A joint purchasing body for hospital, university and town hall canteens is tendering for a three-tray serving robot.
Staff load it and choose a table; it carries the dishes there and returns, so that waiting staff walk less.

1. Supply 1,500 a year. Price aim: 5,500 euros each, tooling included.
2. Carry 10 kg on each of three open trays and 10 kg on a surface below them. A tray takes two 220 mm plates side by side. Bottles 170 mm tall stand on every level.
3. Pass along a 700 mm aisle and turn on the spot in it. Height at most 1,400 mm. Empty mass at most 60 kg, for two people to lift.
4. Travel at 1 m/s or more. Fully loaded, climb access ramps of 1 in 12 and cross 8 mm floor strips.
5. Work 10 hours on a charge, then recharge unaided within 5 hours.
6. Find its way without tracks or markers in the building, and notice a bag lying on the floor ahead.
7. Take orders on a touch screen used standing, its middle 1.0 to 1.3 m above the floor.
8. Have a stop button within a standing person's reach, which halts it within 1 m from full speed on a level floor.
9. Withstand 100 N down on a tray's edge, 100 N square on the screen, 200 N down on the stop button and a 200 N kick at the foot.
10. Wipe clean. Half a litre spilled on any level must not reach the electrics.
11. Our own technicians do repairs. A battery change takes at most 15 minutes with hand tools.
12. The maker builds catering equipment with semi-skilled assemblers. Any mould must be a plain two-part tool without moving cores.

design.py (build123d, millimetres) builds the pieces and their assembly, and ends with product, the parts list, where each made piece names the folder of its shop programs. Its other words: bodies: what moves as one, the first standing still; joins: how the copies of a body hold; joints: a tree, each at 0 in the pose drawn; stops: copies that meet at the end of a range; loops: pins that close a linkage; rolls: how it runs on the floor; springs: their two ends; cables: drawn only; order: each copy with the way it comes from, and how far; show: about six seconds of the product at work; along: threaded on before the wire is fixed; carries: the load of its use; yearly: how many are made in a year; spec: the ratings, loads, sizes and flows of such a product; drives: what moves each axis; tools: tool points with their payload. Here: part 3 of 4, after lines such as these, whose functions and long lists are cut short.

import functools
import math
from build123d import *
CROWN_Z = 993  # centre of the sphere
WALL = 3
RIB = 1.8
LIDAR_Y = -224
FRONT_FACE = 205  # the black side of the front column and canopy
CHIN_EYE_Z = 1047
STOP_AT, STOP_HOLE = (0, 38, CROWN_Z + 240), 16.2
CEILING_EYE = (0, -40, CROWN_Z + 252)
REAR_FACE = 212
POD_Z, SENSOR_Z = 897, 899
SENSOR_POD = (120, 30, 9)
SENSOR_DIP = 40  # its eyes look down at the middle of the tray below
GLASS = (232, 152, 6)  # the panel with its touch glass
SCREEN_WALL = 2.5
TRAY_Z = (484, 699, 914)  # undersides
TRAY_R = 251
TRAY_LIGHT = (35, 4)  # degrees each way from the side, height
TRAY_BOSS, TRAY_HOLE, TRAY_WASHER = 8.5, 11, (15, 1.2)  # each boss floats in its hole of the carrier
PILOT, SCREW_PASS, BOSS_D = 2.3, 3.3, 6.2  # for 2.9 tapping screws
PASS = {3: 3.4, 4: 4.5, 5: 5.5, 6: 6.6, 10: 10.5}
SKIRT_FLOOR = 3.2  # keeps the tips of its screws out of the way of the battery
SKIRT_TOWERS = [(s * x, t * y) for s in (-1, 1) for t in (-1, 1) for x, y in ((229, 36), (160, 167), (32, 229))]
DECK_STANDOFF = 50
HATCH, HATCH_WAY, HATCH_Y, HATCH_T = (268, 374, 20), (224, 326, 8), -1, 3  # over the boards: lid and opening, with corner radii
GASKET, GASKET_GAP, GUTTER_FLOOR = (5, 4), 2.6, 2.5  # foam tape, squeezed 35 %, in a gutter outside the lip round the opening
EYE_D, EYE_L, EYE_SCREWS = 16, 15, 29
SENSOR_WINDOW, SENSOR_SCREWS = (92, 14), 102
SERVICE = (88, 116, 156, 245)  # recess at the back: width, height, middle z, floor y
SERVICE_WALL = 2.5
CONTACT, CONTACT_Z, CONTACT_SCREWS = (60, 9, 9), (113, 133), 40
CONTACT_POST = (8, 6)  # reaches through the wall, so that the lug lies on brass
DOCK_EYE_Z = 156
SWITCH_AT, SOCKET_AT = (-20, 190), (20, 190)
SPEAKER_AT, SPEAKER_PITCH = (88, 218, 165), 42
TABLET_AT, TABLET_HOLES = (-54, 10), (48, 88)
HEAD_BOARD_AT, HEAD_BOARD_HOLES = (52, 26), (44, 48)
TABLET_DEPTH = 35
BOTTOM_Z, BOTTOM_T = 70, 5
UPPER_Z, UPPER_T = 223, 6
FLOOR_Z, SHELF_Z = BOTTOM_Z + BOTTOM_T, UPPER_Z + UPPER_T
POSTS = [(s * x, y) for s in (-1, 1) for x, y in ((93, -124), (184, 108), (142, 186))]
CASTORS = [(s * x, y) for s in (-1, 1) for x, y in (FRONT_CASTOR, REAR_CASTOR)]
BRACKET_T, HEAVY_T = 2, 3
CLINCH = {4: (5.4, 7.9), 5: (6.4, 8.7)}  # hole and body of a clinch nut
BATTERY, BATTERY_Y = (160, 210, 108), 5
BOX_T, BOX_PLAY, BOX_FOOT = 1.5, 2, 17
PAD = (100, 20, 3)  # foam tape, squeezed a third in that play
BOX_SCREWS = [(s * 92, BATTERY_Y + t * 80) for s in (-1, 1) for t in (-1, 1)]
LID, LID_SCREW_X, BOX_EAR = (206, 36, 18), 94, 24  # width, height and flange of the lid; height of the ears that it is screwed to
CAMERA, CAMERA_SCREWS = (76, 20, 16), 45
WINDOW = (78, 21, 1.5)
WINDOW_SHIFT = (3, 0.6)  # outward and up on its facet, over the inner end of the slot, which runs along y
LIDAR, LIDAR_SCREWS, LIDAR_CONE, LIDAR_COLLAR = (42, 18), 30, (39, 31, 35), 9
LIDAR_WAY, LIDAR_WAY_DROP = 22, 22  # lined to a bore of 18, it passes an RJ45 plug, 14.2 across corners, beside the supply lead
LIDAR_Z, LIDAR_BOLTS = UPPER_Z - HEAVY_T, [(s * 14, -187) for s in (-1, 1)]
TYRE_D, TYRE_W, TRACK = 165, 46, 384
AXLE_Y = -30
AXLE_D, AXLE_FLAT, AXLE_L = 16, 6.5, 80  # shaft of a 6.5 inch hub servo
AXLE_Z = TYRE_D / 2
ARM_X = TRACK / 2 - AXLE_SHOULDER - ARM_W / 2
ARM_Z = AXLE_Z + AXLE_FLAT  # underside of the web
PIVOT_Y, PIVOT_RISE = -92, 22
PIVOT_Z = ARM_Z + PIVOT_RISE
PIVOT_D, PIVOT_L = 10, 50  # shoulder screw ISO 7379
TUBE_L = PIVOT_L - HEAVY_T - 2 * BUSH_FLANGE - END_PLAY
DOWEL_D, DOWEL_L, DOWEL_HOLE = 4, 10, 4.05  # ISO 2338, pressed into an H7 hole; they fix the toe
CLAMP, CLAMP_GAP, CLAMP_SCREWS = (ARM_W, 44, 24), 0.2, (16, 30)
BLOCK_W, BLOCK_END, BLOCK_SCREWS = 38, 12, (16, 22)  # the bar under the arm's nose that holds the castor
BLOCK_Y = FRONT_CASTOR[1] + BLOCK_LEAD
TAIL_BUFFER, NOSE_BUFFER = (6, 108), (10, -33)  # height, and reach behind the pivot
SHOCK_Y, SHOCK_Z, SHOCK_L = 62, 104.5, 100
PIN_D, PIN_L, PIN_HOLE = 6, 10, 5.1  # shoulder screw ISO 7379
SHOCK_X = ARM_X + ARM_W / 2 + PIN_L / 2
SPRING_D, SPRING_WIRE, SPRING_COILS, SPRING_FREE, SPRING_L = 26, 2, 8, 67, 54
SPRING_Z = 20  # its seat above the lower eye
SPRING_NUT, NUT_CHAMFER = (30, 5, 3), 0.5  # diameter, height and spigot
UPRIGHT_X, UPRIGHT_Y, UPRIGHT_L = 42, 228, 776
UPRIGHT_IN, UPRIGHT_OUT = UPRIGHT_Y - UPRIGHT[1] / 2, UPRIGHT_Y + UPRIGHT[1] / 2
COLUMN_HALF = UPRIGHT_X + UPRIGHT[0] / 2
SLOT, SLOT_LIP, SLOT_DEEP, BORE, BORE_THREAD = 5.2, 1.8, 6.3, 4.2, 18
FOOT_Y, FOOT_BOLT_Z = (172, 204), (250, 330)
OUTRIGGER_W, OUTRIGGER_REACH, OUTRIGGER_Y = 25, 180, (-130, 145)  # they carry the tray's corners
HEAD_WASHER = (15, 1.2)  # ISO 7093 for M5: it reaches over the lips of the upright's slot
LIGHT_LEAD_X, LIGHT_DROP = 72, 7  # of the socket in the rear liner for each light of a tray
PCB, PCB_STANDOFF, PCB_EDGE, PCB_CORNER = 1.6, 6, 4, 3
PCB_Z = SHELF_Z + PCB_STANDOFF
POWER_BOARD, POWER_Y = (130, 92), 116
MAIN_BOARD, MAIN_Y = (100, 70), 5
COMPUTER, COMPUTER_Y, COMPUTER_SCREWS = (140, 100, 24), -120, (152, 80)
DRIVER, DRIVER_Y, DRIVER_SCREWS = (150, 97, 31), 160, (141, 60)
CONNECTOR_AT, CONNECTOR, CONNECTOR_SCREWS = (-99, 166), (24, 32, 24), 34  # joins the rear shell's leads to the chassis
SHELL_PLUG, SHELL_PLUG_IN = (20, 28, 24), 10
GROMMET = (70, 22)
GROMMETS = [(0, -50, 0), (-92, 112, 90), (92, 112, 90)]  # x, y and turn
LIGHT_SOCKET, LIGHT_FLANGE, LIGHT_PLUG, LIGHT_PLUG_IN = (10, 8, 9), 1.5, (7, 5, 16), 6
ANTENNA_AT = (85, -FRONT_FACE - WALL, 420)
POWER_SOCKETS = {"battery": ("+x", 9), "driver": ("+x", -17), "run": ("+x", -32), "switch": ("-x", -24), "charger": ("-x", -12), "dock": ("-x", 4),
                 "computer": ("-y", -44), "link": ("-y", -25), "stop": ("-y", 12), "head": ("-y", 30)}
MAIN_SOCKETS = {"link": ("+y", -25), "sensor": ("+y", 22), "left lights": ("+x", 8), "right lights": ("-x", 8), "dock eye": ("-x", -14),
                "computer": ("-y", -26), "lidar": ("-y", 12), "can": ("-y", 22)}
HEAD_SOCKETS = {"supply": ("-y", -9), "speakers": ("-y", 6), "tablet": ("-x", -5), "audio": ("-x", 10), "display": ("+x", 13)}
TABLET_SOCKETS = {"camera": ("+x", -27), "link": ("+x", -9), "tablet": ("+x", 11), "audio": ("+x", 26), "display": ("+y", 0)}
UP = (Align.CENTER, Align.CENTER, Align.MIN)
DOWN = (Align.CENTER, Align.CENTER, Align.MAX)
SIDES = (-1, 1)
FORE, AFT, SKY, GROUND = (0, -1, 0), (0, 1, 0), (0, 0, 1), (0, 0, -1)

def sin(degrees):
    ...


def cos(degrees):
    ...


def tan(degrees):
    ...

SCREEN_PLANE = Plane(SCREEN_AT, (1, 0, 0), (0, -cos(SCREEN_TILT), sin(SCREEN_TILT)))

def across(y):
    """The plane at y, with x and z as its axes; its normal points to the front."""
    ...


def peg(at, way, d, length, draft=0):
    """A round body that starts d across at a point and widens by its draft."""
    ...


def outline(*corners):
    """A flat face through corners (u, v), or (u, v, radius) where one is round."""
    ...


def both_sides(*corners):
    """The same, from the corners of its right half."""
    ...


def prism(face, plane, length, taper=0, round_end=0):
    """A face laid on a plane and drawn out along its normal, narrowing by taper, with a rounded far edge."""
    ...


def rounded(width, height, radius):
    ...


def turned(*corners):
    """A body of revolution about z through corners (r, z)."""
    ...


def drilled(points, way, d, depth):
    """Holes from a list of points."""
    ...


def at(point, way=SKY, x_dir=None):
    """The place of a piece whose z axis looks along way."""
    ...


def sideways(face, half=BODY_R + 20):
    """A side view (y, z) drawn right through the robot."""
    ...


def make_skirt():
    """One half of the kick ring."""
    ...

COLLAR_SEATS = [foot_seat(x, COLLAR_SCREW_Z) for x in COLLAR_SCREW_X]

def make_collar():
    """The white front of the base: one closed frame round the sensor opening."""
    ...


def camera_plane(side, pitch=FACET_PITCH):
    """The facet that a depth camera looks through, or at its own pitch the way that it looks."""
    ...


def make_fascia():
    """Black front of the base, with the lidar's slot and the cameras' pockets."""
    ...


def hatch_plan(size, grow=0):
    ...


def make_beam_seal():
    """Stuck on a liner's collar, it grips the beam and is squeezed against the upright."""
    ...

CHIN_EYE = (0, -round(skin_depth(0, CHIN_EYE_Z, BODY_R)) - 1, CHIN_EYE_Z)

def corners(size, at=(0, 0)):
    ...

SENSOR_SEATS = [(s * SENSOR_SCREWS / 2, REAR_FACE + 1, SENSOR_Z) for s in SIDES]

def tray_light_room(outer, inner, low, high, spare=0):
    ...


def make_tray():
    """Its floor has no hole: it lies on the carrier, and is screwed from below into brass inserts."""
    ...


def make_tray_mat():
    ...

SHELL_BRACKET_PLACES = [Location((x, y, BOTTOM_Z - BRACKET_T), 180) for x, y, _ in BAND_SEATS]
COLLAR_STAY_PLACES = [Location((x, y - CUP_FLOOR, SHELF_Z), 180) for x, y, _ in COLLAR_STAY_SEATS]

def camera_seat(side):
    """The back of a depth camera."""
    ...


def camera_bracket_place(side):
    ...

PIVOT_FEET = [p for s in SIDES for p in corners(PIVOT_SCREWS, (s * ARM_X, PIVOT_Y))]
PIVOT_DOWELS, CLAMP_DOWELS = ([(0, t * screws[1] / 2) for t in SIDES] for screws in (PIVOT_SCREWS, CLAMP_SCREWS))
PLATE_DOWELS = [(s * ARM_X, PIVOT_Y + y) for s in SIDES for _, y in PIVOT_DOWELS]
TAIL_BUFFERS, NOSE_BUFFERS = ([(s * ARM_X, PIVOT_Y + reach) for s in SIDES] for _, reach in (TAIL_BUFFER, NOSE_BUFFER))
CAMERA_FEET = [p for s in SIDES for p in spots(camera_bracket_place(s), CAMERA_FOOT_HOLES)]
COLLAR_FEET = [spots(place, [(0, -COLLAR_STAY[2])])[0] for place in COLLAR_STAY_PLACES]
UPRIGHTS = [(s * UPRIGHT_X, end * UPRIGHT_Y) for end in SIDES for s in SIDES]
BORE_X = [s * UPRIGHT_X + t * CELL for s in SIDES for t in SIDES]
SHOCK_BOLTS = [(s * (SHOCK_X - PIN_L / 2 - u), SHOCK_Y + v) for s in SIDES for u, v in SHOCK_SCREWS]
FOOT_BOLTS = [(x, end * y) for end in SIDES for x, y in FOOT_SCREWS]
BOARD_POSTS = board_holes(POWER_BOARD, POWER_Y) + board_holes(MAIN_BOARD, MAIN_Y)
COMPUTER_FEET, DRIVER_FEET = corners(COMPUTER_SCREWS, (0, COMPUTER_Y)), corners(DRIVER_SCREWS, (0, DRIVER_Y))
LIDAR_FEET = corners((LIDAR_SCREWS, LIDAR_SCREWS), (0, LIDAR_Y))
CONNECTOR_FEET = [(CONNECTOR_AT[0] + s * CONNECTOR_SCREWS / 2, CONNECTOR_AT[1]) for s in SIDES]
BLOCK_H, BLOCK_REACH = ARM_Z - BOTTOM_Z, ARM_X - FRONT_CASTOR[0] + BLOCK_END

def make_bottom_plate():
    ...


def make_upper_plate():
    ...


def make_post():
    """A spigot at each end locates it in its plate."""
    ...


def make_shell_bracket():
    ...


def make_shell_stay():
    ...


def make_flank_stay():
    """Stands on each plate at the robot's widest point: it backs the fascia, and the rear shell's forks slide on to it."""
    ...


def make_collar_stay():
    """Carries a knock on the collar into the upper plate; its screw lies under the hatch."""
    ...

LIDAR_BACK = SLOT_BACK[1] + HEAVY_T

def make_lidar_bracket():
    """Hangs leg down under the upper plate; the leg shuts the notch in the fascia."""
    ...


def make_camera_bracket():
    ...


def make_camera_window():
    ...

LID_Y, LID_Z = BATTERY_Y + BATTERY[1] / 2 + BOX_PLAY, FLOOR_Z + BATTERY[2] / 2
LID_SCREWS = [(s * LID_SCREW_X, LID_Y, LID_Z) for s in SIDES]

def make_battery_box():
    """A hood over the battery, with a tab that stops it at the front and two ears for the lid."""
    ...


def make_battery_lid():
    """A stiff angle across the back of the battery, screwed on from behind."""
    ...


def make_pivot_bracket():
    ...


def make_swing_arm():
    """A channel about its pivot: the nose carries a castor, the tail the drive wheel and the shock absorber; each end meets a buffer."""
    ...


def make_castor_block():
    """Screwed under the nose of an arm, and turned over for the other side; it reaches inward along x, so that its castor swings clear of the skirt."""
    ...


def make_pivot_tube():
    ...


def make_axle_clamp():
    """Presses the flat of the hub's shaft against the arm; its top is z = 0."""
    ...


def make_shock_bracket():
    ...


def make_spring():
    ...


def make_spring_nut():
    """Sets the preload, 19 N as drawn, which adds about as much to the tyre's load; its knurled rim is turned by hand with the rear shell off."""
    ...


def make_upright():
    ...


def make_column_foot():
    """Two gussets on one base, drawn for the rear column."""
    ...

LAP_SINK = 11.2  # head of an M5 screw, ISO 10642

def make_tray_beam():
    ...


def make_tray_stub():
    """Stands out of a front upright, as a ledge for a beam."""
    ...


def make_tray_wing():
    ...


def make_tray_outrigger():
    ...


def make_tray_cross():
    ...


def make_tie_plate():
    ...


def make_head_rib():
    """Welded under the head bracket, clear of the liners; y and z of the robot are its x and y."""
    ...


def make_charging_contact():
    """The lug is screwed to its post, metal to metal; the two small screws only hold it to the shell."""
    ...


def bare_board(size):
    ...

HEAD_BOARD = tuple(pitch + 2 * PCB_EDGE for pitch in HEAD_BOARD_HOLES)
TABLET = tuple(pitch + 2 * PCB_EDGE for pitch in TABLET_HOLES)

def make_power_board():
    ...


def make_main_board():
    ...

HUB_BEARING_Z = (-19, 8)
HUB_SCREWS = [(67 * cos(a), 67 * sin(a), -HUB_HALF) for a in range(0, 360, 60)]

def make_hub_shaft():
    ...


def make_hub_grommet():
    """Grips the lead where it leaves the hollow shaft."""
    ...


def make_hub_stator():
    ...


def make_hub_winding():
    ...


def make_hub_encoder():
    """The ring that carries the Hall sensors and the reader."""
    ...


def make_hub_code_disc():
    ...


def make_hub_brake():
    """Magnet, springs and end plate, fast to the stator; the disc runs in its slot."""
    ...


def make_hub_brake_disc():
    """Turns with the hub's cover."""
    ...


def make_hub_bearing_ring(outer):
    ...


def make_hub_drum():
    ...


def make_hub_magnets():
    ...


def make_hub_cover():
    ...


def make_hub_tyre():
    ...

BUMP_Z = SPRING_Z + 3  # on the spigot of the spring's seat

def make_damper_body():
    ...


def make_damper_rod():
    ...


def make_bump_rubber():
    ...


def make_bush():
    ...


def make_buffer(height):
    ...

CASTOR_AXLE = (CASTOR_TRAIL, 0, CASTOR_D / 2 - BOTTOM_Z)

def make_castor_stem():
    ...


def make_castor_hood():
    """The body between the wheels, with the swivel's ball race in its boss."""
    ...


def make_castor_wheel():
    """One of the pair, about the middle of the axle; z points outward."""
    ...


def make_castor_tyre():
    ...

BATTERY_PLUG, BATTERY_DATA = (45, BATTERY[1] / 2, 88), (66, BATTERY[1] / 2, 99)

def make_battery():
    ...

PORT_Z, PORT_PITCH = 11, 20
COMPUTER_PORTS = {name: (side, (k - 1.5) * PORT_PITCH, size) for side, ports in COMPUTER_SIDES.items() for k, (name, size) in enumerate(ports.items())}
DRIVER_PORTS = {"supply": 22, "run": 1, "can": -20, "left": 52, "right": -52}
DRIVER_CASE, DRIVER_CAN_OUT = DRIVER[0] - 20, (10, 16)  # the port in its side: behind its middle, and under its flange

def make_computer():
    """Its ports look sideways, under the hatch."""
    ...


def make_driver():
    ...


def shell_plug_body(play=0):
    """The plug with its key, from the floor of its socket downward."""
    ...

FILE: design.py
def make_shell_socket():
    """Hangs from z = 0; the chassis leads enter at its front, the plug from below."""
    _, length, height = CONNECTOR
    with BuildPart() as socket:
        Box(*CONNECTOR, align=DOWN)
        with BuildSketch():
            SlotOverall(CONNECTOR_SCREWS + 10, 10)
            with GridLocations(CONNECTOR_SCREWS, 0, 2, 1):
                Circle(PASS[4] / 2, mode=Mode.SUBTRACT)
        extrude(amount=-3)
        add(sideways(outline((length / 2, -height), (length / 2 + 0.7, 3 - height), (length / 2, 3 - height)), 3))  # catch
        add(shell_plug_body(0.1), mode=Mode.SUBTRACT)
    return socket.part


def make_shell_plug():
    """Its latch looks to the back, where the thumb comes from."""
    hook, root, face = 3.1 - CONNECTOR[2], SHELL_PLUG_IN - CONNECTOR[2] - SHELL_PLUG[2], CONNECTOR[1] / 2
    with BuildPart() as plug:
        add(shell_plug_body())
        add(sideways(outline((face - 2, root + 5), (face + 0.8, root + 5), (face + 0.8, root), (face + 2, root), (face + 2, hook + 3), (face + 0.8, hook + 3), (face + 0.1, hook),
                             (face + 0.8, hook), (face + 0.8, root + 7), (face - 2, root + 7)), 3))
    return plug.part


def light_plug_body(play=0):
    """The plug, keyed by one cut corner, from the floor of its socket outward."""
    width, height, length = LIGHT_PLUG
    x, y = width / 2 + play, height / 2 + play
    return prism(outline((-x, -y), (x, -y), (x, y - 1.5), (x - 1.5, y), (-x, y)), Plane.XY.offset(LIGHT_SOCKET[2] - LIGHT_PLUG_IN), length)


def make_light_socket():
    """Snaps into the rear liner from behind; the liner's face is z = 0."""
    width, height, rise = LIGHT_SOCKET
    with BuildPart() as socket:
        add(prism(rounded(width, height, 0.3), Plane.XY.offset(-WALL), WALL + rise))
        add(prism(rounded(width + 3, height + 3, 1), Plane.XY.offset(-WALL - LIGHT_FLANGE), LIGHT_FLANGE))
        add(prism(both_sides((width / 2 + 0.6, 0.1), (width / 2, 5)), across(1.5), 3))  # sprung wings
        add(sideways(outline((-height / 2, rise), (-height / 2 - 0.7, rise - 3), (-height / 2, rise - 3)), 1.5))  # catch
        add(light_plug_body(0.1), mode=Mode.SUBTRACT)
    return socket.part


def make_light_plug():
    """Its latch looks down, where the thumb comes from."""
    face, hook, root = -LIGHT_SOCKET[1] / 2, LIGHT_SOCKET[2] - 3.1, LIGHT_SOCKET[2] - LIGHT_PLUG_IN + LIGHT_PLUG[2]
    with BuildPart() as plug:
        add(light_plug_body())
        add(sideways(outline((face + 2, root), (face - 1.8, root), (face - 1.8, hook - 2), (face - 0.8, hook - 2), (face - 0.1, hook), (face - 0.8, hook), (face - 0.8, root - 2), (face + 2, root - 2)), 1.5))
    return plug.part


def make_lidar():
    """Hangs from z = 0."""
    (side, height), (wide, narrow, drop) = LIDAR, LIDAR_CONE
    with BuildPart() as lidar:
        add(prism(rounded(side, side, 5), Plane.XY.offset(-height), height))
        add(turned((0, -height), (wide / 2, -height), (narrow / 2, -height - drop, 2), (0, -height - drop)))
        add(peg((0, 0, -height), GROUND, side - 0.5, LIDAR_COLLAR))
        add(drilled([(x, y, 0) for x, y in corners((LIDAR_SCREWS, LIDAR_SCREWS))], GROUND, 3, 8), mode=Mode.SUBTRACT)
    return lidar.part


def make_depth_camera():
    """Its back is z = 0."""
    with BuildPart() as camera:
        add(prism(rounded(*CAMERA[:2], 9), Plane.XY, CAMERA[2]))
        add(drilled([(x, 0, CAMERA[2]) for x in (-24, -7, 7, 24)], GROUND, 8, 1), mode=Mode.SUBTRACT)  # lenses and projector
        add(drilled([(s * CAMERA_SCREWS / 2, 0, 0) for s in SIDES], SKY, 3, 6), mode=Mode.SUBTRACT)
    return camera.part

def make_eye():
    """A camera module; the front of its lens is z = 0."""
    with BuildPart() as eye:
        add(turned((0, -1), (4.5, -1), (5.5, 0), (EYE_D / 2, 0, 0.5), (EYE_D / 2, -EYE_L), (0, -EYE_L)))
        with BuildSketch(Plane.XY.offset(-EYE_L)):
            RectangleRounded(EYE_SCREWS + 7, 20, 2)
            with GridLocations(EYE_SCREWS, 0, 2, 1):
                Circle(SCREW_PASS / 2, mode=Mode.SUBTRACT)
        extrude(amount=-PCB)
    return eye.part


def make_tray_sensor():
    """Its ears lie on z = 0; three pairs of lenses sit in a face that slopes to look down."""
    width, height = SENSOR_WINDOW
    face = Plane((0, 0, SENSOR_POD[2] - 1), (1, 0, 0), (0, -sin(SENSOR_DIP), cos(SENSOR_DIP)))
    with BuildPart() as sensor:
        add(prism(rounded(width - 0.6, height - 0.6, 5.8), Plane.XY, SENSOR_POD[2] + 3))
        split(bisect_by=face, keep=Keep.BOTTOM)
        with BuildSketch(face):
            with GridLocations(30, 0, 3, 1):
                with GridLocations(10, 0, 2, 1):
                    Circle(3)
        extrude(amount=-1, mode=Mode.SUBTRACT)
        with BuildSketch():
            SlotOverall(SENSOR_SCREWS + 8, height)
            with GridLocations(SENSOR_SCREWS, 0, 2, 1):
                Circle(SCREW_PASS / 2, mode=Mode.SUBTRACT)
        extrude(amount=-PCB)
    return sensor.part


def make_display():
    """Its glass is z = 0."""
    with BuildPart() as display:
        Box(*GLASS, align=DOWN)
        fillet(display.edges().filter_by(Axis.Z), 1)
    return display.part


def make_tablet_board():
    with BuildPart() as board:
        add(bare_board(TABLET))
        with Locations((-11, 0, PCB)):
            Box(26, 34, 7, align=UP)  # heat sink
        for name, (edge, along) in TABLET_SOCKETS.items():
            with Locations(Location((*socket_place(TABLET, edge, along), PCB), 90 * (edge == "+y"))):
                Box(*((21, 16, 13) if name == "link" else (8, 12, 7)), align=(Align.MAX, Align.CENTER, Align.MIN))  # RJ45 and JST PH
    return board.part


def make_light_strip():
    with BuildPart() as strip:
        add(tray_light_room(TRAY_R - 0.4, TRAY_R - 5.5, 0, TRAY_LIGHT[1]))
    return strip.part


def make_antenna():
    with BuildPart() as antenna:
        Box(14, 60, 1, align=UP)
    return antenna.part


def make_dock_eye():
    with BuildPart() as eye:
        add(turned((0, 3), (6.5, 3, 2), (6.5, 0), (5, 0), (5, -14), (0, -14)))
    return eye.part


STOP_RISE, STOP_TRAVEL, STOP_DEEP = 21, 4, 18


def make_stop_body():
    with BuildPart() as body:
        add(turned((0, -1), (6.7, -1), (6.7, 5), (10, 5, 1.2), (10, 0), (8, 0), (8, -9), (7.5, -9), (7.5, -STOP_DEEP), (0, -STOP_DEEP)))
        with Locations((0, 0, -STOP_DEEP)):
            with GridLocations(7, 7, 2, 2):
                Box(2.8, 0.5, 3, align=DOWN)
    return body.part


def make_stop_head():
    with BuildPart() as head:
        add(turned((0, 3), (6.55, 3), (6.55, 9.5), (15, 9.5, 1.5), (15, STOP_RISE, 7), (0, STOP_RISE)))
    return head.part


def make_stop_ring():
    with BuildPart() as nut:
        Cylinder(10, 4, align=DOWN)
        with PolarLocations(10, 12):
            Cylinder(1, 4, align=DOWN, mode=Mode.SUBTRACT)
        Hole(8)
    return nut.part


def make_switch_body():
    r, wing = 9.85, SERVICE_WALL
    with BuildPart() as body:
        add(turned((0, 2), (11.5, 2, 1), (11.5, 0), (r, 0), (r, -14), (0, -14)))
        add(prism(both_sides((r, -wing), (r + 0.75, -wing - 0.1), (r - 0.2, -13)), across(2.5), 5))  # sprung wings
        Sphere(8.5, mode=Mode.SUBTRACT)
        with Locations((0, -3.5, -14), (0, 3.5, -14)):
            Box(4.8, 0.8, 8, align=DOWN)
    return body.part


def make_switch_rocker():
    with BuildPart() as rocker:
        Sphere(8.3)
        add(sideways(both_sides((9, -4), (9, 3.4), (0.1, 1.8)), 9).rotate(Axis.X, 10), mode=Mode.INTERSECT)
    return rocker.part


def make_charge_socket():
    """GX16 with three pins, of which the charger's plug grounds one; the panel's back lies on z = 0."""
    with BuildPart() as socket:
        add(turned((0, 1), (6.6, 1), (6.6, 11.5), (8, 11.5), (8, 0), (9.5, 0), (9.5, -2.5), (8, -2.5), (8, -7.5), (0, -7.5)))
        add(drilled([(3.8 * cos(a), 3.8 * sin(a), -12) for a in (60, 180, 300)], SKY, 2, 21.5))
    return socket.part


def make_speaker_frame():
    """52 mm frame; the back of its flange is z = 0."""
    with BuildPart() as frame:
        add(turned((0, -32), (19, -32), (19, -29), (20, -29), (20, -21), (19, -21), (19, -18), (22, -18), (23.4, 0), (23.4, 0.8), (22.5, 0.8), (21.1, -17.2), (0, -17.2)))
        with PolarLocations(22, 4):
            with Locations((0, 0, -8.6)):
                Box(12, 20, 9, mode=Mode.SUBTRACT)
        with BuildSketch():
            RectangleRounded(52, 52, 5)
            Circle(22.5, mode=Mode.SUBTRACT)
            with GridLocations(SPEAKER_PITCH, SPEAKER_PITCH, 2, 2):
                Circle(PASS[3] / 2, mode=Mode.SUBTRACT)
        extrude(amount=0.8)
    return frame.part


def make_speaker_cone():
    with BuildPart() as cone:
        add(turned((0, -11), (8.6, -14.5), (18, 1.2), (20, 2.8), (22, 1.4), (24, 1.4), (24, 0.8), (22, 0.8), (20, 2.2), (18.4, 0.8), (8.8, -15.2), (0, -11.6)))
    return cone.part


def make_pad():
    with BuildPart() as pad:
        Box(*PAD, align=UP)
    return pad.part


def make_hatch_gasket():
    width, thick = GASKET
    with BuildPart() as gasket:
        with BuildSketch():
            add(hatch_plan(HATCH_WAY, RIB + 0.5 + width))
            add(hatch_plan(HATCH_WAY, RIB + 0.5), mode=Mode.SUBTRACT)
        extrude(amount=thick)
    return gasket.part


def make_grommet():
    """Lines a slot in the upper plate, whose underside is z = 0."""
    with BuildPart() as grommet:
        for z, height, lip in ((-1.5, 1.5, 1.5), (0, UPPER_T, 0), (UPPER_T, 1.5, 2)):
            with BuildSketch(Plane.XY.offset(z)):
                SlotOverall(GROMMET[0] + 2 * lip, GROMMET[1] + 2 * lip)
                SlotOverall(GROMMET[0] - 4, GROMMET[1] - 4, mode=Mode.SUBTRACT)
            extrude(amount=height)
    return grommet.part


def make_lidar_grommet():
    """Lines the hole in the lidar bracket, whose back is z = 0."""
    r, lip = LIDAR_WAY / 2, 1
    with BuildPart() as grommet:
        add(turned((r - 2, -lip), (r + lip, -lip), (r + lip, 0), (r, 0), (r, HEAVY_T), (r + lip, HEAVY_T), (r + lip, HEAVY_T + lip), (r - 2, HEAVY_T + lip)))
    return grommet.part


# ---------------------------------------------------------------- Fasteners, bought
HEADS = {"ISO4762": {5: (8.5, 5), 6: (10, 6)}, "ISO7380": {4: (7.6, 2.2), 5: (9.5, 2.75)}, "ISO7380-2": {8: (17.8, 4.4)}, "ISO7045": {3: (5.6, 2.4)}, "TAPPING": {2.9: (5.5, 2.4)}}
KEYS = {4: 2.5, 5: 3, 6: 5, 8: 5, 10: 5}


def hexagon(across_flats, z, height):
    with BuildSketch() as face:
        RegularPolygon(across_flats / 2, 6, major_radius=False)
    return prism(face.sketch, Plane.XY.offset(z), height)


def make_screw(standard, d, length):
    wide, high = HEADS[standard][d]
    crown = [(wide / 2, high, 0.5)] if standard == "ISO4762" else [(wide / 2, 0.4 * high), (0.3 * wide, high)]
    tip = (0.3, 2.3) if standard == "TAPPING" else (0.4 * d, 0.1 * d)
    with BuildPart() as screw:
        add(turned((0, -length), (tip[0], -length), (d / 2, tip[1] - length), (d / 2, 0), (wide / 2, 0), *crown, (0, high)))
        if d in KEYS:
            add(hexagon(KEYS[d], 0.45 * high, high), mode=Mode.SUBTRACT)
        else:
            with Locations((0, 0, high), Location((0, 0, high), 90)):
                Box(2.8, 0.6, 2.4, mode=Mode.SUBTRACT)
    return screw.part


def make_countersunk_screw(d, length, head):
    with BuildPart() as screw:
        add(turned((0, -length), (0.4 * d, -length), (d / 2, 0.1 * d - length), (d / 2, (d - head) / 2), (head / 2, 0), (0, 0)))
        add(hexagon(KEYS[d], -0.4 * d, d), mode=Mode.SUBTRACT)
    return screw.part


def make_lug_screw():
    """M4 x 8 with a captive spring washer, whose underside is z = 0."""
    with BuildPart() as screw:
        add(turned((0, -7), (1.6, -7), (2, -6.6), (2, 0), (3.8, 0), (3.8, 1), (3.5, 1), (3.5, 3.6, 1.5), (0, 3.6)))
        with Locations((0, 0, 3.6), Location((0, 0, 3.6), 90)):
            Box(4, 0.8, 3, mode=Mode.SUBTRACT)
    return screw.part


def make_washer_screw(d, length, washer):
    """A button head screw with a wide captive washer, whose underside is z = 0. A tray's seats on the insert and laps the carrier."""
    wide, thick = washer
    with BuildPart() as screw:
        add(make_screw("ISO7380", d, length).moved(Pos(0, 0, thick)))
        Cylinder(wide / 2, thick, align=UP)
    return screw.part


def make_dowel():
    with BuildPart() as dowel:
        Cylinder(DOWEL_D / 2, DOWEL_L, align=UP)
        chamfer(dowel.edges().filter_by(GeomType.CIRCLE), 0.4)
    return dowel.part


def make_set_screw():
    with BuildPart() as screw:
        add(turned((0, -6), (1, -6), (1.5, -5.5), (1.5, 0), (0, 0)))
        add(hexagon(1.5, -2, 2), mode=Mode.SUBTRACT)
    return screw.part


def make_shoulder_screw(d, length, thread, reach, head, high):
    """The shoulder's end is z = 0."""
    neck = 0.39 * thread
    with BuildPart() as screw:
        add(turned((0, -reach), (thread / 2, -reach), (thread / 2, -2.5), (neck, -2.5), (neck, 0), (d / 2 - 0.02 * d, 0), (d / 2, 0.05 * d), (d / 2, length), (head / 2, length), (head / 2, length + high, 0.5), (0, length + high)))
        add(hexagon(d / 2, length + 0.45 * high, high), mode=Mode.SUBTRACT)
    return screw.part


def make_nut(d, across_flats, height, collar=0):
    with BuildPart() as nut:
        add(hexagon(across_flats, 0, height))
        if collar:
            Cylinder(0.46 * across_flats, height + collar, align=UP)
        Hole(d / 2)
    return nut.part


def make_clinch_nut(d):
    shank, body = CLINCH[d]
    with BuildPart() as nut:
        add(turned((d / 2, -0.9), (shank / 2, -0.9), (shank / 2, 0), (body / 2, 0), (body / 2, 2), (d / 2, 2)))
    return nut.part


def make_insert():
    with BuildPart() as insert:
        Cylinder(2.5, 8, align=DOWN)
        Hole(2)
    return insert.part


def make_standoff(d, across_flats, length, stud, thread):
    with BuildPart() as standoff:
        add(hexagon(across_flats, 0, length))
        Cylinder(d / 2, stud, align=DOWN)
        add(peg((0, 0, length), GROUND, d, thread), mode=Mode.SUBTRACT)
    return standoff.part


def make_slot_nut():
    """Its shoulders bear on the lips at z = 0; the groove runs along x."""
    with BuildPart() as nut:
        add(prism(both_sides((2.4, 0.8), (2.4, 0), (4, 0), (4, -2.4), (2.7, -3.7)), Plane.YZ.offset(-4), 11.5))
        Hole(2.5)
    return nut.part


def make_ring_terminal():
    with BuildPart() as terminal:
        with BuildSketch():
            Circle(4)
            Rectangle(9, 3.6, align=(Align.MIN, Align.CENTER))
            Circle(2.15, mode=Mode.SUBTRACT)
        extrude(amount=0.8)
        add(peg((7, 0, 2.3), (1, 0, 0), 4.4, 10))
    return terminal.part


# ---------------------------------------------------------------- Cables, all
def lead(d, colour, *path, last="frame"):
    """A cable along a line of corners, each rounded to three diameters, or to its fourth number."""
    points = [Vector(*tuple(p)[:3]) for p in path]
    ways = [(b - a).normalized() for a, b in zip(points, points[1:])]
    marks = [(points[0], ways[0])]
    for corner, given, before, after in zip(points[1:], path[1:], ways, ways[1:]):
        radius, turn = (*given, 3.15 * d)[3], before.get_angle(after)
        inward = (after - before * before.dot(after)).normalized()
        start, steps = corner - before * radius * tan(turn / 2), math.ceil(turn / 46)
        for a in (turn * k / steps for k in range(steps + 1)):
            marks.append((start + before * radius * sin(a) + inward * radius * (1 - cos(a)), before * cos(a) + inward * sin(a)))
    marks.append((points[-1], ways[-1]))
    through = [["frame", [round(v, 1) for v in p], [round(v, 3) for v in way]] for p, way in marks]
    if last != "frame":  # the last bend is left free, as slack for the moving end
        through[-4:] = [[last, *through[-1][1:]]]
    return {"d": d, "finish": f"{colour} rubber", "through": through}


def socket_place(size, edge, along):
    """The middle of a socket's mouth, on its board."""
    side = 1 if edge[0] == "+" else -1
    return (side * size[0] / 2, along) if edge[1] == "x" else (along, side * size[1] / 2)


PLUG_Z, OVER_Z, UNDER_Z = PCB_Z + 5, SHELF_Z + 27, UPPER_Z - 11  # levels of the plugs, over the boards, under the plate
RISER_Y, BEHIND = -UPRIGHT_IN - 4.5, FRONT_FACE + 7  # up the front column, and behind the head bracket
DRIVER_FACE = DRIVER_Y - DRIVER[1] / 2 - 1
PANEL_BACK, LUG_Y = SERVICE[3] - SERVICE_WALL, SERVICE[3] - CONTACT_POST[1]
PLUG_L, LANE = 30, 4.5  # straight run for the body of a plug at the computer, and pitch of the leads beside it


def plug(size, middle, place, shift=0):
    x, y = socket_place(size, place[0], place[1] + shift)
    return x, y + middle, PLUG_Z


def power_plug(name, shift=0):
    return plug(POWER_BOARD, POWER_Y, POWER_SOCKETS[name], shift)


def main_plug(name, shift=0):
    return plug(MAIN_BOARD, MAIN_Y, MAIN_SOCKETS[name], shift)


def port(name):
    side, y, _ = COMPUTER_PORTS[name]
    return side * (COMPUTER[0] / 2 + 1), COMPUTER_Y + y, SHELF_Z + PORT_Z


def into_port(name, lane, y, z=PLUG_Z):
    """From y along a lane beside the computer, and square into a port."""
    end = port(name)
    x = end[0] + math.copysign(PLUG_L + 13 + lane * LANE, end[0])
    return (x, y, z), (x, *end[1:]), end


def in_screen(x, y, depth=TABLET_DEPTH - 5):
    return tuple(SCREEN_PLANE.from_local_coords((x, y, -depth)))


def head_plug(name):
    x, y = socket_place(HEAD_BOARD, *HEAD_SOCKETS[name])
    return x + HEAD_BOARD_AT[0], y + HEAD_BOARD_AT[1]


def tablet_plug(name):
    x, y = socket_place(TABLET, *TABLET_SOCKETS[name])
    return x + TABLET_AT[0], y + TABLET_AT[1]


def drop(start, x, z):
    """From a socket sideways to a grommet, and down through it."""
    return start, (x, start[1], PLUG_Z), (x, start[1], z)


def over(start):
    """From a socket that looks forward, up over the main board."""
    x, y, z = start
    return start, (x, y - 14, z), (x, y - 44, OVER_Z)


def into_screen(lane, x, y):
    """Up the front column, round the knee of the head bracket, through the neck and along the screen to y."""
    return (lane, RISER_Y, 1014), (x / 2, RISER_Y, 1062), in_screen(x / 2, -97.4, 44.5), in_screen(x, y - 24, 33), in_screen(x, y)


def behind_bracket(x):
    return (x, RISER_Y, 840), (x, -BEHIND, 880), (x, -BEHIND, CROWN_Z + BEHIND, BEHIND)


def up_to_computer(name, lane, z=UNDER_Z):
    """Under the upper plate, up through the front grommet and round to a port."""
    x, y = (-8, 4, 28)[lane], GROMMETS[0][1] - 6.5 + 5 * lane
    return (x, -85, z), (x, y, z), (x, y, PLUG_Z), *into_port(name, lane, y)


def from_computer(name, lane, x, y, z):
    """From a port up and over the computer, clear of the hatch's bosses, to the front column."""
    return *into_port(name, lane, y, z)[::-1], (x, y, z), (x, RISER_Y, z)


def to_connector(start, x, z):
    """From a socket down through the grommet, and back into the shell's connector."""
    return *drop(start, x, z), (x, CONNECTOR_AT[1] - CONNECTOR[1] / 2, z)


def service_loop(column, row, z, turn):
    """From the shell's plug down to its own level, and across the bay to where it turns back."""
    x, y = CONNECTOR_AT[0] + 5 * column, CONNECTOR_AT[1] + 9 * row
    return (x, y, UPPER_Z - CONNECTOR[2] + SHELL_PLUG_IN - SHELL_PLUG[2]), (x, y, z), (turn, y, z)


def shell_leads():
    """All end in one plug, and are long enough for the shell to stand 200 back while it is pulled."""
    leads = []
    for colour, z, column, row in zip(("black", "red"), CONTACT_Z, (-1, 1), (1, 0)):
        leads.append(lead(3, colour, *service_loop(column, row, z, 74), (74, 218, z), (58, LUG_Y - 2.3, z), (17, LUG_Y - 2.3, z)))
    x, z = SWITCH_AT[0], SWITCH_AT[1] - 3.5
    leads.append(lead(4, "black", *service_loop(-1, -1, 123, 66), (66, 190, 123), (x, 190, 123), (x, 190, z), (x, SERVICE[3] - 22, z)))
    x, z = SOCKET_AT[0] + 3.8, SOCKET_AT[1]
    leads.append(lead(5, "black", *service_loop(1, 1, 143, 56), (56, 207, 143), (x, 207, 143), (x, 207, z), (x, PANEL_BACK - 12, z)))
    leads.append(lead(3, "grey", *service_loop(1, -1, DOCK_EYE_Z, 66), (66, 200, DOCK_EYE_Z), (0, 200, DOCK_EYE_Z), (0, SERVICE[3] - 14, DOCK_EYE_Z)))
    x, y, z = SPEAKER_AT
    leads.append(lead(4, "white", *service_loop(-1, 0, 113, x), (x, y - 19, 113), (x, y - 19, z - 22.3)))
    leads.append(lead(4, "white", (x - 23.3, y - 3, z), (23.3 - x, y - 3, z)))
    return leads


def light_tail(side, z):
    """A strip's own lead: taped under the tray behind the outrigger, and bowed out for slack before its plug."""
    back, low, y = REAR_FACE - LIGHT_SOCKET[2] + LIGHT_PLUG_IN - LIGHT_PLUG[2], z - LIGHT_DROP, OUTRIGGER_Y[1] + OUTRIGGER_W / 2
    tip = (side * (TRAY_R - 5) * cos(TRAY_LIGHT[0]), (TRAY_R - 5) * sin(TRAY_LIGHT[0]), z + 2)
    path = ((LIGHT_LEAD_X, back, low), (LIGHT_LEAD_X, y + 4, low), (100, y + 10, z + 2), (OUTRIGGER_REACH - 4, y + 10, z + 2))
    return lead(2.5, "red", *[(side * u, v, w) for u, v, w in path], tip)


def in_tub(*path):
    return [in_screen(*p) for p in path]


def harness():
    cables = shell_leads()
    plug_x, plug_y, plug_z = BATTERY_PLUG[0], BATTERY_Y + BATTERY_PLUG[1] + 8, FLOOR_Z + BATTERY_PLUG[2]
    for colour, other, s in (("red", "black", 1), ("black", "red", -1)):
        lane, pin, z = GROMMETS[2][0] + 4 * s, 3.6 * s, UNDER_Z - 9
        cables.append(lead(4.5, other, *drop(power_plug("battery", pin), lane, plug_z), (lane, 161 + pin, plug_z), (plug_x - pin, 161 + pin, plug_z), (plug_x - pin, plug_y, plug_z)))
        x = DRIVER_PORTS["supply"] - pin
        cables.append(lead(4.5, colour, *drop(power_plug("driver", pin), lane, z), (lane, 60 - pin, z), (x, 60 - pin, z), (x, DRIVER_FACE, z)))
        cables.append(lead(3, colour, *to_connector(power_plug("dock", 2 * s), -89, UNDER_Z + 1.5 + 2.5 * s)))
    start, x, z = power_plug("run"), DRIVER_PORTS["run"], UPPER_Z - 4.5
    cables.append(lead(2.5, "yellow", *drop(start, GROMMETS[2][0], z), (x, start[1], z), (x, DRIVER_FACE, UNDER_Z)))
    (x, _, z), y, level = BATTERY_DATA, DRIVER_Y + DRIVER_CAN_OUT[0], UPPER_Z - DRIVER_CAN_OUT[1]
    cables.append(lead(3, "green", (DRIVER_CASE / 2 + 1, y, level), (80, y, level), (80, y, FLOOR_Z + z), (x, 140, FLOOR_Z + z), (x, plug_y, FLOOR_Z + z)))
    for name, s in (("left", 1), ("right", -1)):
        x, end = DRIVER_PORTS[name], s * (TRACK / 2 - AXLE_L)
        cables.append(lead(6.5, "black", (x, DRIVER_FACE, UNDER_Z), (s * 48, AXLE_Y, UNDER_Z), (s * 90, AXLE_Y, UNDER_Z), (s * 90, AXLE_Y, AXLE_Z), (end, AXLE_Y, AXLE_Z), last=f"{name} arm"))
        out = [camera_seat(s).from_local_coords((s * u, 0, CAMERA[2] / 2)) for u in (CAMERA[0] / 2, CAMERA[0] / 2 + 20)]
        cables.append(lead(4, "black", *out, (s * 60, -125, out[0].Z), (s * 60, -125, UNDER_Z), *up_to_computer(name, s > 0)))
        for k, z in enumerate(TRAY_Z):
            start, x, y, level, low = main_plug(f"{name} lights", 4 - 4 * k), s * LIGHT_LEAD_X, UPRIGHT_IN + 7 + 4 * k, OVER_Z - 3 * k, z - LIGHT_DROP
            cables.append(lead(2.5, "red", start, (x + 4 * k * s, start[1], PLUG_Z), (x + 4 * k * s, 60, level), (x, y, level), (x, y, low), (x, REAR_FACE + WALL + LIGHT_FLANGE, low)))
            cables.append(light_tail(s, z))
    lane, eye = CONNECTOR_AT[0] + 1, main_plug("dock eye")
    cables.append(lead(4, "black", *to_connector(power_plug("switch"), lane, UNDER_Z - 4)))
    cables.append(lead(5, "black", *to_connector(power_plug("charger"), lane + 6, UNDER_Z - 8)))
    cables.append(lead(3, "grey", eye, (lane, eye[1], PLUG_Z), *to_connector((lane, 86, PLUG_Z), lane, UNDER_Z - 10)[1:]))
    start = power_plug("computer")
    cables.append(lead(4, "black", *over(start), (start[0], -22, OVER_Z), *into_port("supply", 0, -22, OVER_Z)))
    (x, y, z), end = power_plug("link"), main_plug("link")  # a flat ribbon, arched for slack: pin 1 of each board meets pin 6 of the other
    cables.append(lead(1.5, "grey", (x, y, z), (x, y - 6, z), (x, y - 11, z + 10), (x, end[1] + 11, z + 10), (x, end[1] + 6, z), end))
    start = main_plug("computer")
    cables.append(lead(4, "grey", start, (start[0], -62, PLUG_Z), *into_port("board", 1, -62)))
    x, y, z = main_plug("can")[0], GROMMETS[0][1] + 5, UPPER_Z - 6
    cables.append(lead(3, "green", main_plug("can"), (x, y, PLUG_Z), (x, y, z), (DRIVER_PORTS["can"], 60, z), (DRIVER_PORTS["can"], DRIVER_FACE, UNDER_Z)))
    start, back, y, z = main_plug("lidar"), LIDAR_Y + LIDAR[0] / 2, GROMMETS[0][1] + 5, UNDER_Z - 7
    cables.append(lead(4, "blue", (2.5, back, z), (2.5, -150, z), *up_to_computer("lidar", 2, z)))
    cables.append(lead(3, "red", start, (start[0], y, PLUG_Z), (start[0], y, z), (-2.5, -150, z), (-2.5, back, z)))
    x, y, _ = main_plug("sensor")
    cables.append(lead(3, "grey", main_plug("sensor"), (x, y + 12, PLUG_Z), (x, y + 32, OVER_Z + 4), (x, 170, OVER_Z + 4), (10, UPRIGHT_Y, OVER_Z + 4), (10, UPRIGHT_Y, SENSOR_Z), (10, SENSOR_SEATS[0][1] + PCB, SENSOR_Z)))
    (x, y, z), level = port("antenna"), OVER_Z + 2
    cables.append(lead(1.5, "black", (x, y, z), (x + 18, y, z), (x + 18, y, level), (LIGHT_LEAD_X, -180, level), (LIGHT_LEAD_X, RISER_Y, level), (LIGHT_LEAD_X, RISER_Y, 350), (ANTENNA_AT[0], ANTENNA_AT[1] - 1.8, ANTENNA_AT[2] - 28)))
    # up the front column
    cables.append(lead(5, "black", *over(power_plug("head")), (12.5, -110, OVER_Z), (12.5, RISER_Y, OVER_Z), *into_screen(12.5, *head_plug("supply"))))
    x, y = tablet_plug("link")
    cables.append(lead(5, "blue", *from_computer("head", 0, -17, -157, OVER_Z + 5), *into_screen(-17, x + PLUG_L + 12, y), in_screen(x, y)))
    tabs = (3.5, STOP_AT[1] - 3.5, STOP_AT[2] - STOP_DEEP - 3)
    cables.append(lead(4, "yellow", *over(power_plug("stop")), (7, -110, OVER_Z), (7, RISER_Y, OVER_Z), *behind_bracket(7), (7, 22, CROWN_Z + BEHIND), tabs))
    x, eye_z = -6, CEILING_EYE[2] - EYE_L - 1
    cables.append(lead(3.5, "black", *from_computer("ceiling", -2, x, -170, OVER_Z), *behind_bracket(x), (x, 13, CROWN_Z + BEHIND), (x, 13, eye_z), (x, CEILING_EYE[1] + 10, eye_z)))
    z = OVER_Z + 5
    cables.append(lead(4, "white", *to_connector((lane, 132, z), lane, UNDER_Z + 2)[:1:-1], (lane, 132, z), (lane, -58, z), (18, -58, z), (18, RISER_Y, z), *into_screen(18, *head_plug("speakers"))))
    # in the head: the chin camera's lead and the display's two lie in loops, so that the tub can be fed and the bezel held 150 off while they are plugged
    x, y = tablet_plug("camera")
    cables.append(lead(3, "black", (0, CHIN_EYE[1] + EYE_L + PCB, CHIN_EYE_Z + 6), (0, RISER_Y, 1066), into_screen(0, 0, y)[2], *in_tub((0, -36, 34), (60, -38, 20), (60, y, 20), (x + 24, y), (x, y))))
    for name in ("tablet", "audio"):  # flat leads, arched for slack
        (a, y), (b, _), top = head_plug(name), tablet_plug(name), TABLET_DEPTH - 19
        cables.append(lead(1.5, "grey", in_screen(a, y), in_screen(a - 13, y), in_screen(a - 20, y, top), in_screen(b + 20, y, top), in_screen(b + 13, y), in_screen(b, y)))
    (x, y), glass = head_plug("display"), SCREEN_WALL + GLASS[2]
    cables.append(lead(2.5, "black", *in_tub((x, y), (x + 10, y), (x + 10, y, 14), (x + 10, -55, 14), (x - 10, -55, 14), (x - 10, y - 10, 17), (x - 10, y - 10, glass))))
    x, y = tablet_plug("display")
    cables.append(lead(1, "white", *in_tub((x, y), (x, y + 8), (x, y + 8, 19), (x, -40, 19), (x, -40, 12), (x, y - 10, 12), (x, y - 10, glass))))
    return cables


# ---------------------------------------------------------------- Places
def hub_place(side):
    return at((side * TRACK / 2, AXLE_Y, AXLE_Z), (side, 0, 0), SKY)


def on_pivot(side, along=0, way=1):
    """A place on a swing arm's pivot, so far outward of the arm's middle, looking outward or inward."""
    return at((side * (ARM_X + along), PIVOT_Y, PIVOT_Z), (side * way, 0, 0), SKY)


def on_pin(side, z, along=0, way=1):
    return at((side * (SHOCK_X - PIN_L / 2 + along), SHOCK_Y, z), (side * way, 0, 0), SKY)


def on_shock(side, rise=0):
    return Pos(side * SHOCK_X, SHOCK_Y, SHOCK_Z + rise)


def castor_place(x, y):
    return Location((x, y, BOTTOM_Z), -90)


def heads(points, way=SKY, z=None, back=0):
    """Places of screws whose heads look along way, so far out from their points."""
    return [at(Vector(*p, *([] if z is None else [z])) + Vector(way) * back, way) for p in points]


def on_panel(x, z, y=SERVICE[3], way=AFT):
    return at((x, y, z), way, (-1, 0, 0))


CHIN_PLACE, CEILING_PLACE = at(CHIN_EYE, FORE, (1, 0, 0)), Pos(CEILING_EYE)
SHOCK_TOP = SHOCK_Z + SHOCK_L
SCREEN_PLACE = SCREEN_PLANE.location
PAD_PLACES = [at((s * (BATTERY[0] / 2 + BOX_PLAY), BATTERY_Y, FLOOR_Z + BATTERY[2] / 2), (-s, 0, 0), AFT) for s in SIDES]
PAD_PLACES += [at((0, BATTERY_Y, FLOOR_Z + BATTERY[2] + BOX_PLAY), GROUND, AFT), at((0, LID_Y, LID_Z), FORE, (1, 0, 0))]
CASTOR_WHEEL_PLACES = [castor_place(*p) * at(CASTOR_AXLE, (0, s, 0)) for p in CASTORS for s in SIDES]
FOOT_NUTS = [(s, end * UPRIGHT_Y, z) for end in SIDES for z in FOOT_BOLT_Z for s in SIDES]

if __name__ == "__main__":
    m3x6, m3x8, m3x10 = (make_screw("ISO7045", 3, n) for n in (6, 8, 10))
    m4x8, m5x8, m5x12, m5x35 = (make_screw("ISO7380", *size) for size in ((4, 8), (5, 8), (5, 12), (5, 35)))
    tray_screw, head_screw = make_washer_screw(4, 8, TRAY_WASHER), make_washer_screw(5, 30, HEAD_WASHER)
    m5x20, m6x20, m8x16 = make_screw("ISO4762", 5, 20), make_screw("ISO4762", 6, 20), make_screw("ISO7380-2", 8, 16)
    tap9, tap13 = (make_screw("TAPPING", 2.9, n) for n in (9.5, 13))
    clinch4, clinch5, insert, slot_nut, dowel = make_clinch_nut(4), make_clinch_nut(5), make_insert(), make_slot_nut(), make_dowel()
    hatch_screw, lap_screw, lug_screw = make_countersunk_screw(4, 12, 9), make_countersunk_screw(5, 16, LAP_SINK), make_lug_screw()
    castor_nut, pivot_nut, pin_nut = make_nut(10, 16, 8.4), make_nut(8, 13, 6.8, 2.4), make_nut(5, 8, 4.7, 1.5)
    pivot_screw, pin = make_shoulder_screw(PIVOT_D, PIVOT_L, 8, 13, 16, 7), make_shoulder_screw(PIN_D, PIN_L, 5, 9.5, 10, 4.5)
    board_post, deck_post = make_standoff(3, 5.5, PCB_STANDOFF, 6, 5), make_standoff(4, 7, DECK_STANDOFF, 8, 10)
    stem, hood, castor_wheel, castor_tyre, castor_block = make_castor_stem(), make_castor_hood(), make_castor_wheel(), make_castor_tyre(), make_castor_block()
    post, tail_buffer, nose_buffer, bush = make_post(), make_buffer(TAIL_BUFFER[0]), make_buffer(NOSE_BUFFER[0]), make_bush()
    pivot_bracket, arm, tube, clamp, shock_bracket = make_pivot_bracket(), make_swing_arm(), make_pivot_tube(), make_axle_clamp(), make_shock_bracket()
    damper_body, damper_rod, bump_rubber, spring, spring_nut, set_screw = make_damper_body(), make_damper_rod(), make_bump_rubber(), make_spring(), make_spring_nut(), make_set_screw()
    shaft, sleeve, stator, winding, encoder, code_disc = make_hub_shaft(), make_hub_grommet(), make_hub_stator(), make_hub_winding(), make_hub_encoder(), make_hub_code_disc()
    brake, brake_disc = make_hub_brake(), make_hub_brake_disc()
    drum, magnets, hub_cover, tyre, inner_ring, outer_ring = make_hub_drum(), make_hub_magnets(), make_hub_cover(), make_hub_tyre(), make_hub_bearing_ring(False), make_hub_bearing_ring(True)
    camera_bracket, camera, window, eye, grommet = make_camera_bracket(), make_depth_camera(), make_camera_window(), make_eye(), make_grommet()
    skirt, shell_bracket, stay, upright, column_foot = make_skirt(), make_shell_bracket(), make_shell_stay(), make_upright(), make_column_foot()
    beam, wing, cross, tie_plate, tray, mat, strip = make_tray_beam(), make_tray_wing(), make_tray_cross(), make_tie_plate(), make_tray(), make_tray_mat(), make_light_strip()
    collar_stay, flank_stay, pad, stub, seal = make_collar_stay(), make_flank_stay(), make_pad(), make_tray_stub(), make_beam_seal()

    outrigger, light_socket, light_plug = make_tray_outrigger(), make_light_socket(), make_light_plug()
    head_rib, contact, terminal, speaker, cone = make_head_rib(), make_charging_contact(), make_ring_terminal(), make_speaker_frame(), make_speaker_cone()
    assembly = Compound(children=[
        Pos(0, 0, BOTTOM_Z) * make_bottom_plate(),  # Bottom plate-1
        *[castor_place(*p) * stem for p in CASTORS],  # Castor stem
        *[castor_place(*p) * hood for p in CASTORS],  # Castor hood
        *[place * castor_wheel for place in CASTOR_WHEEL_PLACES],  # Castor wheel
        *[place * castor_tyre for place in CASTOR_WHEEL_PLACES],  # Castor tyre
        *[Pos(*p, FLOOR_Z) * castor_nut for p in CASTORS[1::2]],  # Castor nut
        *[Pos(*p, FLOOR_Z) * post for p in POSTS],  # Post
        *[place * m8x16 for place in heads(POSTS, GROUND, BOTTOM_Z) + heads(POSTS, SKY, SHELF_Z)],  # Post screw
        *[Pos(*p, FLOOR_Z) * tail_buffer for p in TAIL_BUFFERS],  # Buffer
        *[Pos(*p, FLOOR_Z) * nose_buffer for p in NOSE_BUFFERS],  # Nose buffer
        *[Pos(*p, BOTTOM_Z) * dowel for p in PLATE_DOWELS],  # Pivot dowel
        *[at((s * ARM_X, PIVOT_Y, FLOOR_Z), SKY, (s, 0, 0)) * pivot_bracket for s in SIDES],  # Pivot bracket
        *[place * clinch5 for place in heads(PIVOT_FEET, SKY, FLOOR_Z + HEAVY_T)],  # Pivot bracket nut
        *[place * m5x12 for place in heads(PIVOT_FEET, GROUND, BOTTOM_Z)],  # Pivot bracket screw
        *[on_pivot(s, HEAVY_T / 2 - PIVOT_L / 2) * pivot_screw for s in SIDES],  # Pivot screw
        *[on_pivot(s, -HEAVY_T / 2 - PIVOT_L / 2, -1) * pivot_nut for s in SIDES],  # Pivot nut
        *[Pos(s * ARM_X, PIVOT_Y, PIVOT_Z) * arm for s in SIDES],  # Swing arm
        *[on_pivot(s) * tube for s in SIDES],  # Pivot tube
        *[on_pivot(s, t * TUBE_L / 2, t) * bush for s in SIDES for t in SIDES],  # Pivot bush
        *[Pos(s * ARM_X, AXLE_Y, ARM_Z - CLAMP_GAP) * clamp for s in SIDES],  # Axle clamp
        *[place * m6x20 for s in SIDES for place in heads(corners(CLAMP_SCREWS, (s * ARM_X, AXLE_Y)), SKY, ARM_Z + HEAVY_T)],  # Clamp screw
        *[Pos(s * ARM_X, AXLE_Y + y, ARM_Z + HEAVY_T - DOWEL_L + 1) * dowel for s in SIDES for _, y in CLAMP_DOWELS],  # Clamp dowel
        *[at((s * ARM_X, BLOCK_Y, ARM_Z - BLOCK_H / 2), (0, 0, s), (-s, 0, 0)) * castor_block for s in SIDES],  # Castor block
        *[place * m6x20 for s in SIDES for place in heads(corners(BLOCK_SCREWS, (s * ARM_X, BLOCK_Y)), SKY, ARM_Z + HEAVY_T)],  # Castor block screw
        *[hub_place(s) * shaft for s in SIDES],  # Hub shaft
        *[hub_place(s) * sleeve for s in SIDES],  # Hub grommet
        *[hub_place(s) * stator for s in SIDES],  # Hub stator
        *[hub_place(s) * winding for s in SIDES],  # Hub winding
        *[hub_place(s) * encoder for s in SIDES],  # Hub encoder
        *[hub_place(s) * brake for s in SIDES],  # Hub brake
        *[hub_place(s) * brake_disc for s in SIDES],  # Hub brake disc
        *[hub_place(s) * Pos(0, 0, z) * inner_ring for s in SIDES for z in HUB_BEARING_Z],  # Hub bearing inner ring
        *[hub_place(s) * Pos(0, 0, z) * outer_ring for s in SIDES for z in HUB_BEARING_Z],  # Hub bearing outer ring
        *[hub_place(s) * drum for s in SIDES],  # Hub drum
        *[hub_place(s) * magnets for s in SIDES],  # Hub magnets
        *[hub_place(s) * code_disc for s in SIDES],  # Hub code disc
        *[hub_place(s) * hub_cover for s in SIDES],  # Hub cover
        *[hub_place(s) * place * m3x10 for s in SIDES for place in heads(HUB_SCREWS, GROUND)],  # Hub cover screw
        *[hub_place(s) * tyre for s in SIDES],  # Hub tyre
        *[on_shock(s) * damper_rod for s in SIDES],  # Damper rod
        *[on_shock(s) * damper_body for s in SIDES],  # Damper body
        *[on_shock(s, BUMP_Z) * bump_rubber for s in SIDES],  # Damper bump rubber
        *[on_shock(s, SPRING_Z) * spring for s in SIDES],  # Spring
        *[on_shock(s, SPRING_Z + SPRING_L) * spring_nut for s in SIDES],  # Spring nut
        *[on_shock(s, SPRING_Z + SPRING_L) * at((0, SPRING_NUT[0] / 2, SPRING_NUT[1] / 2), AFT) * set_screw for s in SIDES],  # Spring nut screw
        *[on_pin(s, z) * pin for s in SIDES for z in (SHOCK_Z, SHOCK_TOP)],  # Damper pin
        *[on_pin(s, z, -HEAVY_T, -1) * pin_nut for s in SIDES for z in (SHOCK_Z, SHOCK_TOP)],  # Damper pin nut
        *[at((s * (SHOCK_X - PIN_L / 2), SHOCK_Y, UPPER_Z), SKY, (-s, 0, 0)) * shock_bracket for s in SIDES],  # Shock bracket
        *[place * clinch5 for place in heads(SHOCK_BOLTS, GROUND, UPPER_Z - HEAVY_T)],  # Shock bracket nut
        *[place * m5x12 for place in heads(SHOCK_BOLTS, SKY, SHELF_Z)],  # Shock bracket screw
        Pos(0, BATTERY_Y, FLOOR_Z) * make_battery(),  # Battery-1
        Pos(0, BATTERY_Y, FLOOR_Z) * make_battery_box(),  # Battery box-1
        *[place * clinch5 for place in heads(LID_SCREWS, FORE, back=BOX_T)],  # Battery box nut
        Location((0, LID_Y, LID_Z - LID[1] / 2), 180) * make_battery_lid(),  # Battery lid-1
        *[place * pad for place in PAD_PLACES],  # Battery pad
        *[place * m5x8 for place in heads(BOX_SCREWS, SKY, FLOOR_Z + BOX_T) + heads(LID_SCREWS, AFT, back=BOX_T)],  # Battery box screw
        *[camera_bracket_place(s) * camera_bracket for s in SIDES],  # Camera bracket
        *[place * m5x8 for place in heads(CAMERA_FEET, SKY, FLOOR_Z + BRACKET_T)],  # Camera bracket screw
        *[camera_seat(s).location * camera for s in SIDES],  # Depth camera
        *[camera_seat(s).location * at((t * CAMERA_SCREWS / 2, 0, -BRACKET_T), GROUND) * m3x6 for s in SIDES for t in SIDES],  # Depth camera screw
        *[camera_plane(s).offset(-WALL - WINDOW[2]).location * Pos(s * WINDOW_SHIFT[0], WINDOW_SHIFT[1]) * window for s in SIDES],  # Camera window
        Pos(0, 0, UPPER_Z) * make_upper_plate(),  # Upper plate-1
        *[Location((x, y, UPPER_Z), turn) * grommet for x, y, turn in GROMMETS],  # Grommet
        at((0, LIDAR_BACK, UPPER_Z), GROUND, (-1, 0, 0)) * make_lidar_bracket(),  # Lidar bracket-1
        at((0, LIDAR_BACK, UPPER_Z - LIDAR_WAY_DROP), FORE) * make_lidar_grommet(),  # Lidar grommet-1
        Pos(0, LIDAR_Y, LIDAR_Z) * make_lidar(),  # Lidar-1
        *[place * m3x8 for place in heads(LIDAR_FEET, SKY, UPPER_Z)],  # Lidar screw
        *[place * m4x8 for place in heads(LIDAR_BOLTS, GROUND, LIDAR_Z)],  # Lidar bracket screw
        at((0, DRIVER_Y, UPPER_Z), GROUND, (1, 0, 0)) * make_driver(),  # Servo driver-1
        *[place * m4x8 for place in heads(DRIVER_FEET, GROUND, UPPER_Z - 3)],  # Driver screw
        Pos(*CONNECTOR_AT, UPPER_Z) * make_shell_socket(),  # Shell socket-1
        *[place * m4x8 for place in heads(CONNECTOR_FEET, GROUND, UPPER_Z - 3)],  # Shell socket screw
        Pos(*CONNECTOR_AT, UPPER_Z) * make_shell_plug(),  # Shell plug-1
        Pos(0, COMPUTER_Y, SHELF_Z) * make_computer(),  # Navigation computer-1
        *[place * m4x8 for place in heads(COMPUTER_FEET, SKY, SHELF_Z + 3)],  # Computer screw
        Pos(0, POWER_Y, PCB_Z) * make_power_board(),  # Power board-1
        Pos(0, MAIN_Y, PCB_Z) * make_main_board(),  # Main board-1
        *[Pos(*p, SHELF_Z) * board_post for p in BOARD_POSTS],  # Board standoff
        *[place * m3x6 for place in heads(BOARD_POSTS, SKY, PCB_Z + PCB)],  # Board screw
        *[Pos(*p, SHELF_Z) * upright for p in UPRIGHTS],  # Upright
        *[place * m5x20 for end in SIDES for place in heads([(x, end * UPRIGHT_Y) for x in BORE_X], GROUND, UPPER_Z)],  # Upright screw
        *[at((0, 0, SHELF_Z), SKY, (end, 0, 0)) * column_foot for end in SIDES],  # Column foot
        *[place * m5x8 for place in heads(FOOT_BOLTS, SKY, SHELF_Z + HEAVY_T)],  # Column foot screw
        *[at((s * (COLUMN_HALF - SLOT_LIP), y, z), (s, 0, 0), SKY) * slot_nut for s, y, z in FOOT_NUTS],  # Slot nut
        *[at((s * (COLUMN_HALF + HEAVY_T), y, z), (s, 0, 0)) * m5x8 for s, y, z in FOOT_NUTS],  # Gusset screw
        *[Location((0, 0, 0), turn) * skirt for turn in (0, 180)],  # Skirt
        *[place * m4x8 for place in heads(SKIRT_TOWERS, GROUND, BOTTOM_Z - SKIRT_FLOOR)],  # Skirt screw
        Pos() * make_fascia(),  # Fascia-1
        Pos() * make_collar(),  # Collar-1
        *[place * tap13 for place in heads(COLLAR_SEATS, AFT)],  # Collar screw
        *[place * collar_stay for place in COLLAR_STAY_PLACES],  # Collar stay
        *[place * m5x8 for place in heads(COLLAR_FEET, SKY, SHELF_Z + HEAVY_T)],  # Collar stay screw
        *[place * shell_bracket for place in SHELL_BRACKET_PLACES],  # Shell bracket
